Vacuum technicians need to connect a roughing pump to a chamber whose port is never quite in line with it. The connection must take up fitting errors and heat growth, and keep pump vibration off the chamber. The product is a short flexible vacuum hose with a KF50 flange at each end.

It joins standard KF50 ports with centring rings, 55 x 5 mm FKM O-rings and hinged clamps, all supplied with the pipework. The rings hold each pair of faces 3.9 mm apart, and their lips reach up to 2.5 mm into each flange. Clamps are up to 25 mm wide. Both ports are anchored. The hose carries air, nitrogen and argon. It is vented to atmosphere, never above.

We are a vacuum-equipment maker with general machining, sheet-metal, forming, casting, moulding, welding and cleaning available in house or from regular suppliers.

| Need | Target or limit |
|---|---|
| Yearly volume | 3,000 |
| Distance between port faces | 328 ± 5 mm |
| Sideways offset of ports | up to 5 mm |
| Heat growth along the hose | ± 3 mm, 10,000 times |
| Hand force to fit it, ports at their closest | 80 N at most |
| Fixed bend, set once | 90° at 130 mm centreline radius |
| Pull on each port under vacuum | 350 N at most |
| Pressure inside | 1e-8 mbar to atmospheric |
| Helium leak | below 2e-9 mbar l/s |
| Molecular conductance | at least 35 l/s |
| Temperature, including bake-out | -20 to 150 °C |
| Body diameter between the clamps | 75 mm at most |
| Mass | 0.5 kg at most |

**Design reasoning**

## What the ports ask of the hose

Two rings take 2 × 3.9 = 7.8 mm of the 328 mm between ports, so the free length is 320 mm. With the ports 5 mm out and 3 mm of heat growth, the hose works from about 7.8 mm short to 8.2 mm long.

Fitting takes more. At the closest ports the hose is already 4.8 mm short. It must also clear two ring lips (5 mm) and two O-rings that are still round (1.1 mm each). That makes about 12 mm, so 80 N allows a rate of 6.7 N/mm.

Full vacuum puts 1 bar on the outside of the wall and pulls the ends together. The wall must resist the first and the anchored ports the second.

## What bends

| Option | At the brief's limits | Verdict |
|---|---|---|
| Reinforced rubber or plastic hose | gas permeates and leaves the wall, worst at 150 °C | unsuited to 1e-8 mbar |
| Rigid pipe with a short bellows, 10 folds at 7 mm | a 5 mm offset alone moves the crests 3 × 5 × 62 / (10 × 70) = 1.3 mm a fold; the pipe can't follow the bend | loses |
| Bellows of welded washers, full length | about 80 ring welds for 41 folds | too many places to leak |
| Formed bellows, full length | three ring welds, movement shared by 41 folds | chosen |

A braid restrains a hose that lengthens under inside pressure, which this one never sees. Tie rods would carry the vacuum pull, but also the pump's vibration. The ports are anchored, so I fit neither.

## Folds soft enough for a hand

The folds run from a 48.5 mm bore to 62 mm crests, at 7 mm pitch, in one ply of 0.15 mm. There are 41, and 41 × 7 = 287 mm. I estimate a rate of 4.9 N/mm, still to be tested, so fitting takes 12 × 4.9 = 59 N.

Two alternatives show why these sizes matter:

- **A 0.3 mm wall.** Bending stiffness goes with thickness cubed, so the rate rises eightfold to about 39 N/mm and fitting takes about 470 N.
- **Folds 4.5 mm deep, not 6.75 mm.** The side walls stiffen by about (6.75/4.5)³ = 3.4, and fitting takes about 200 N.

Equal U-shaped folds leave 7/2 − 0.15 = 3.35 mm between neighbouring crests. In a 130 mm bend the inner crests close by 7 × 31/130 = 1.7 mm, so they stay apart before vacuum pulls on the bend.

For stress I use an estimate of 690 MPa at the roots for each millimetre a fold moves, and 70 MPa from vacuum. The worst service position gives 8.2/41 = 0.20 mm a fold. The offset adds 3 × 5 × 62 / (41 × 287) = 0.08 mm. Together, 0.28 × 690 + 70 = 263 MPa, against about 300 MPa that I take as the yield of the formed wall.

For handling I set limits of 57 mm squeeze, 10 mm stretch and a 150° bend at 110 mm radius. The full squeeze and the full bend leave a set, so they are limits for fitting and not strokes to repeat.

## Joining a 0.15 mm wall to a solid flange

A weld at a root would sit where bending stress is highest. At a crest I estimate at most 510 MPa per millimetre a fold, against 690 at the root, and the joint can be reached from outside. Each bellows length therefore ends on a crest, with its edge turned in 1 mm to form a lip from 62 to 60 mm.

The shop's bellows forming makes no straight necks. The flange supplies the other half of the end crest: a collar 62 mm across and 2 mm thick, with its weld face 16.5 mm behind the sealing face. A 59.8 mm spigot, 0.6 mm long, centres the lip and backs the weld.

The widest clamp reaches 25/2 − 3.9/2 = 10.6 mm behind the face. The collar starts at 14.5 mm, so 3.9 mm stays free.

## Two lengths and one splice

The same forming process takes an unguided bellows only up to four bores long, 4 × 48.5 = 194 mm. I divide the 287 mm into 21 and 20 folds, 147 and 140 mm, and weld them lip to lip on a crest. The splice serves only that limit and adds a weld to leak test. With a supplier who can form 287 mm at once, it should go.

## Pieces and how 3,000 a year are made

| Piece | Count | Material | Process | What it asks of the shape |
|---|---|---|---|---|
| Flange | 2 | stainless 304L | turned from hollow bar in two chuckings | face and recess cut together; a hub to grip |
| Bellows, 21 folds | 1 | stainless 316L | strip rolled and butt welded into a tube, then formed by fluid pressure in split dies | even wall, equal U-shaped folds, crest under 1.5 times the bore |
| Short bellows, 20 folds | 1 | stainless 316L | same dies | same |

The crest is 62/48.5 = 1.28 times the bore, inside the forming limit. The bellows are drawn as envelopes between roots and crests; the dies set the folds. Both steels are low in carbon, which protects the metal beside the welds from corrosion.

The ring welds are made by laser without filler, because the shop rules out its arc welding for a wall as thin as 0.15 mm. They go through the lip's whole depth, so no crevice faces the vacuum. Split copper rings in the next grooves press the lips shut.

Hollow bar and strip are bought. No bought component stays in the hose; rings, O-rings and clamps belong to the pipework.

## Building from one end

1. Degrease all four pieces.
2. Put the first flange on a mandrel that centres the bores, seat the longer bellows on its spigot, purge with argon and weld one full turn.
3. Butt the short bellows to it and weld the splice.
4. Seat and weld the second flange, parallel with the first.
5. Clean, dry, leak test with helium, cap and bag.

## Check against the brief

| Target | Verdict |
|---|---|
| 3,000 a year | not shown yet: the processes suit 6,000 turned flanges, 6,000 formed lengths and 9,000 ring welds, but the hours for forming, welding and leak testing must be worked out |
| Ports at 328 ± 5 mm | met: free length 320 mm; 8.2 mm of stretch with heat growth, of 10 allowed, and 12 mm of squeeze to fit it, of 57 allowed |
| Offset 5 mm | to be tested; estimate 263 MPa with vacuum and growth added |
| Growth ± 3 mm, 10,000 times | to be tested; stress range about 6/41 × 690 = 101 MPa |
| Pump vibration kept off the chamber | not shown; the soft folds help, but what they pass on at the pump's speed, and their own resonances, must be calculated and then measured |
| Fitting force 80 N | to be tested; estimate 59 N |
| Fixed bend, 90° at 130 mm | met for reach only: uses 204 of 287 mm, crests stay apart before pumping. Vacuum then pulls the arc inward by about 240/130 = 1.8 N per mm; the shape it takes must be worked out before release, and the bend given a support if the crests would touch. The folds and the splice weld yield and keep a set, so tightness after bending is to be tested |
| Pull on ports 350 N | to be tested; mean area π/4 × 55.25² = 2,400 mm² gives 240 N, plus 40 N of spring when stretched |
| 1e-8 mbar to atmospheric | to be tested; all-metal wall, about 70 MPa from vacuum |
| Leak below 2e-9 mbar l/s | to be tested on every hose |
| Conductance 35 l/s | missed by estimate: a smooth tube with its entry gives 11.6 × 18.5 cm² × 0.154 (Clausing's factor) = 33 l/s, and the folds may take it lower; the bore must grow to at least 50 mm (36 l/s when smooth), with the folds resized to suit, and then be tested |
| -20 to 150 °C | to be tested; the hose itself has no polymer |
| Body 75 mm | met: 62 mm |
| Mass 0.5 kg | met: 440 g, about 300 g of it in the flanges |

The trade-offs I accept:

- The thin wall dents easily, and a damaged hose is replaced whole.
- Nothing in the hose stops overstretching or twisting, so the pipework must.
- With an unanchored port, the 240 N pull would draw the hose in by about 240/4.9 = 49 mm.
- I estimate that about 1 bar of overpressure inside would make the bellows buckle sideways, so it has no rating above atmospheric.
- The folds hold liquid and dust, and must be drained upright and dried after rinsing.

design.py (build123d, millimetres) builds the pieces and their assembly, and ends with product, the parts list, where each made piece names the folder of its shop programs. Its other words: bodies: what moves as one, the first standing still; joins: how the copies of a body hold; joints: a tree, each at 0 in the pose drawn; holds_by: the pair that keeps a setting, or hand, or load; springs: their two ends; order: each copy with the way it comes from, and how far; show: about six seconds of the product at work; stands: false if it is held, hung or bolted down; mounted: what a wall, door or bench holds; flexes: a piece that bends as the hinge; part_of: the larger machine; yearly: how many are made in a year; spec: the ratings, loads, sizes and flows of such a product; turn: leaves its place by turning.

FILE: design.py
from math import radians, tan

from build123d import *


# Flange: ISO 2861 KF50
FLANGE_D = 75
RIM = 3
BACK_ANGLE = 15
RECESS_D = 52.25  # 52.2 to 52.3
RECESS_DEPTH = 2.5
HUB_D = 57
HUB_FILLET = 0.8
BORE = 48.5
BORE_END = 14  # from here it widens into the first fold
COLLAR = 2  # takes the weld and is half of the end crest, as the bellows has no neck
COLLAR_RADIUS = 1.4
SPIGOT = 0.6  # centres the bellows' lip and backs the weld
SPIGOT_LAND = 1
SPIGOT_PLAY = 0.2  # lets the lip past the radius at the spigot's foot
EDGE_BREAK = 0.3

# Bellows: one ply in ring folds, without rod or rings, for pressure from outside only
CREST_D = 62
PITCH = 7
FOLDS, SHORT_FOLDS = 21, 20  # formed in two lengths of under four bores and spliced on a crest
WALL = 0.15
LIP = 1  # each length ends on a crest, with its edge turned in this far for the weld

# Hose: squeeze, stretch and bend are limits for fitting it, not strokes to repeat
LENGTH = 320
SQUEEZE = 57
STRETCH = 10
BEND = 150  # degrees each way, a fixed bend of radius 110
USUAL_SQUEEZE, USUAL_BEND = 25, 45  # as it is put between two ports

LONG, SHORT = FOLDS * PITCH, SHORT_FOLDS * PITCH
WELD_FACE = (LENGTH - LONG - SHORT) / 2
SPLICE = WELD_FACE + LONG
FLANGE_LENGTH = WELD_FACE + SPIGOT
SPIGOT_D = CREST_D - 2 * LIP - SPIGOT_PLAY
MOUTH_D = SPIGOT_D - 2 * SPIGOT_LAND
HUB_START = RIM + (FLANGE_D - HUB_D) / 2 * tan(radians(BACK_ANGLE))
HUB_END = WELD_FACE - COLLAR
AXIS_Z = FLANGE_D / 2


def rings(part, diameter, *heights):
    """The circular edges of that diameter at those heights."""
    circles = part.edges().filter_by(GeomType.CIRCLE)
    return [e for e in circles for z in heights if abs(2 * e.radius - diameter) + abs(e.arc_center.Z - z) < 1e-3]


def make_flange():
    """KF50 weld flange, sealing face on z = 0."""
    with BuildPart() as flange:
        with BuildSketch(Plane.XZ):
            Polygon((BORE / 2, 0), (FLANGE_D / 2, 0), (FLANGE_D / 2, RIM),
                    (HUB_D / 2, HUB_START), (HUB_D / 2, HUB_END),
                    (CREST_D / 2, HUB_END), (CREST_D / 2, WELD_FACE),
                    (SPIGOT_D / 2, WELD_FACE), (SPIGOT_D / 2, FLANGE_LENGTH),
                    (MOUTH_D / 2, FLANGE_LENGTH), (BORE / 2, BORE_END), align=None)
        revolve(axis=Axis.Z)
        with BuildSketch():  # seat of the KF50 centring ring
            Circle(RECESS_D / 2)
        extrude(amount=RECESS_DEPTH, mode=Mode.SUBTRACT)
        fillet(rings(flange, HUB_D, HUB_START), HUB_FILLET)
        fillet(rings(flange, CREST_D, HUB_END), COLLAR_RADIUS)
        # The collar's edge at the weld face stays square: it melts into the weld
        chamfer(rings(flange, FLANGE_D, 0, RIM) + rings(flange, RECESS_D, 0)
                + rings(flange, BORE, RECESS_DEPTH) + rings(flange, SPIGOT_D, FLANGE_LENGTH), EDGE_BREAK)
    return flange.part


def make_bellows(length=LONG):
    """The tube between the roots and the crests of the folds, from z = 0."""
    with BuildPart() as bellows:
        with BuildSketch():  # the forming dies give it its folds, at PITCH and WALL
            Circle(CREST_D / 2)
            Circle(BORE / 2, mode=Mode.SUBTRACT)
        extrude(amount=length)
        with Locations((0, 0, 0), (0, 0, length)):  # the open half fold inside each lip
            Cylinder(CREST_D / 2 - LIP, PITCH / 2, mode=Mode.SUBTRACT)
    return bellows.part


def make_short_bellows():
    """The second length, one fold shorter."""
    return make_bellows(SHORT)


def share(move, length):
    """The part of the hose's squeeze, stretch or bend that falls to one length."""
    return move * length / (LONG + SHORT)


def flexed(how, move, seconds):
    return {"move": {f"{name}.{how}": share(move, length) for name, *_, length in SPANS}, "seconds": seconds}


# Joint, bellows, the bodies at its two ends, its start and its length
SPANS = [("flex", "Bellows-1", "chamber end", "splice", WELD_FACE, LONG),
         ("far flex", "Short bellows-1", "splice", "pump end", SPLICE, SHORT)]

if __name__ == "__main__":
    flange = make_flange()
    assembly = Compound(children=[
        Location((0, 0, AXIS_Z), (-90, 0, 0)) * flange,  # Flange-1
        Location((0, WELD_FACE, AXIS_Z), (-90, 0, 0)) * make_bellows(),  # Bellows-1
        Location((0, SPLICE, AXIS_Z), (-90, 0, 0)) * make_short_bellows(),  # Short bellows-1
        Location((0, LENGTH, AXIS_Z), (90, 0, 0)) * flange,  # Flange-2
    ])

WALL_COPIES = ["Flange-1", "Bellows-1", "Short bellows-1", "Flange-2"]
PLY = {"material": "stainless steel 316L", "finish": "stainless steel", "flexible": True}

product = {
    "name": "KF50 flexible metal bellows hose",
    "yearly": 3000,
    "part_of": "vacuum line",
    "stands": False,
    # In use both flanges are clamped to anchored ports, which carry the vacuum's pull of 240 N
    "mounted": ["Flange-1"],
    "pieces": {
        "Flange": {"folder": "flange", "material": "stainless steel 304L", "finish": "stainless steel"},
        "Bellows": {"folder": "bellows", **PLY},
        "Short bellows": {"folder": "short_bellows", **PLY},
    },
    "bodies": {"chamber end": ["Flange-1"], "splice": ["Bellows-1", "Short bellows-1"], "pump end": ["Flange-2"]},
    # Laser welds without filler, on a mandrel under argon, with split copper rings in the grooves to press the lips.
    # Each runs all round and through the lip's whole depth, so no crevice stays on the vacuum side
    "joins": [["Bellows-1", "Flange-1", "weld"], ["Bellows-1", "Short bellows-1", "weld"],
              ["Short bellows-1", "Flange-2", "weld"]],
    # The hose has no pivot, guide or stop: it bends in an arc in any plane, takes a sideways offset too,
    # and the pipework ends its travel
    "joints": [{"name": name, "type": "turn-slide", "on": on, "moves": moves,
                "at": [0, start + length / 2, AXIS_Z], "axis": [0, 1, 0], "about": [0, 0, 1],
                "range": {"slide": [share(-SQUEEZE, length), share(STRETCH, length)],
                          "turn": [share(-BEND, length), share(BEND, length)]},
                "flexes": copy, "holds_by": "load"} for name, copy, on, moves, start, length in SPANS],
    # Relaxed as drawn, about 4.9 N/mm together
    "springs": [{"copy": copy, "from": [on, [0, start, AXIS_Z]], "to": [moves, [0, start + length, AXIS_Z]]}
                for _, copy, on, moves, start, length in SPANS],
    "order": [
        {"put": ["Flange-1"]},
        {"put": ["Bellows-1"], "from": [0, 1, 0], "travel": 20},
        {"put": ["Short bellows-1"], "from": [0, 1, 0], "travel": 20},
        {"put": ["Flange-2"], "from": [0, 1, 0], "travel": 20},
    ],
    "show": [flexed("slide", -USUAL_SQUEEZE, 0.8), flexed("slide", STRETCH, 1), flexed("slide", 0, 0.4),
             flexed("turn", USUAL_BEND, 1), flexed("turn", -USUAL_BEND, 2), flexed("turn", 0, 1)],
    "spec": {
        "size": [FLANGE_D, LENGTH, FLANGE_D],
        "grams": 440,
        "mates": [["Flange-1", "KF50 flange", [0, 0, AXIS_Z], [0, -1, 0]],
                  ["Flange-2", "KF50 flange", [0, LENGTH, AXIS_Z], [0, 1, 0]]],
        "vacuum": WALL_COPIES,
        "wetted": WALL_COPIES,
        "meets": ["air", "N2", "Ar"],
        "mbar": 1e-8,
        "bar": 1,  # across the wall, from outside
        "bake_c": 150,
        "range_c": [-20, 150],
        # The bore holds 1 bar absolute at most, when vented, and never an overpressure
        "flows": [{"of": "air", "bar": 1, "bore": 48.3,
                   "in": [0, RECESS_DEPTH, AXIS_Z], "out": [0, LENGTH - RECESS_DEPTH, AXIS_Z]}],
    },
}
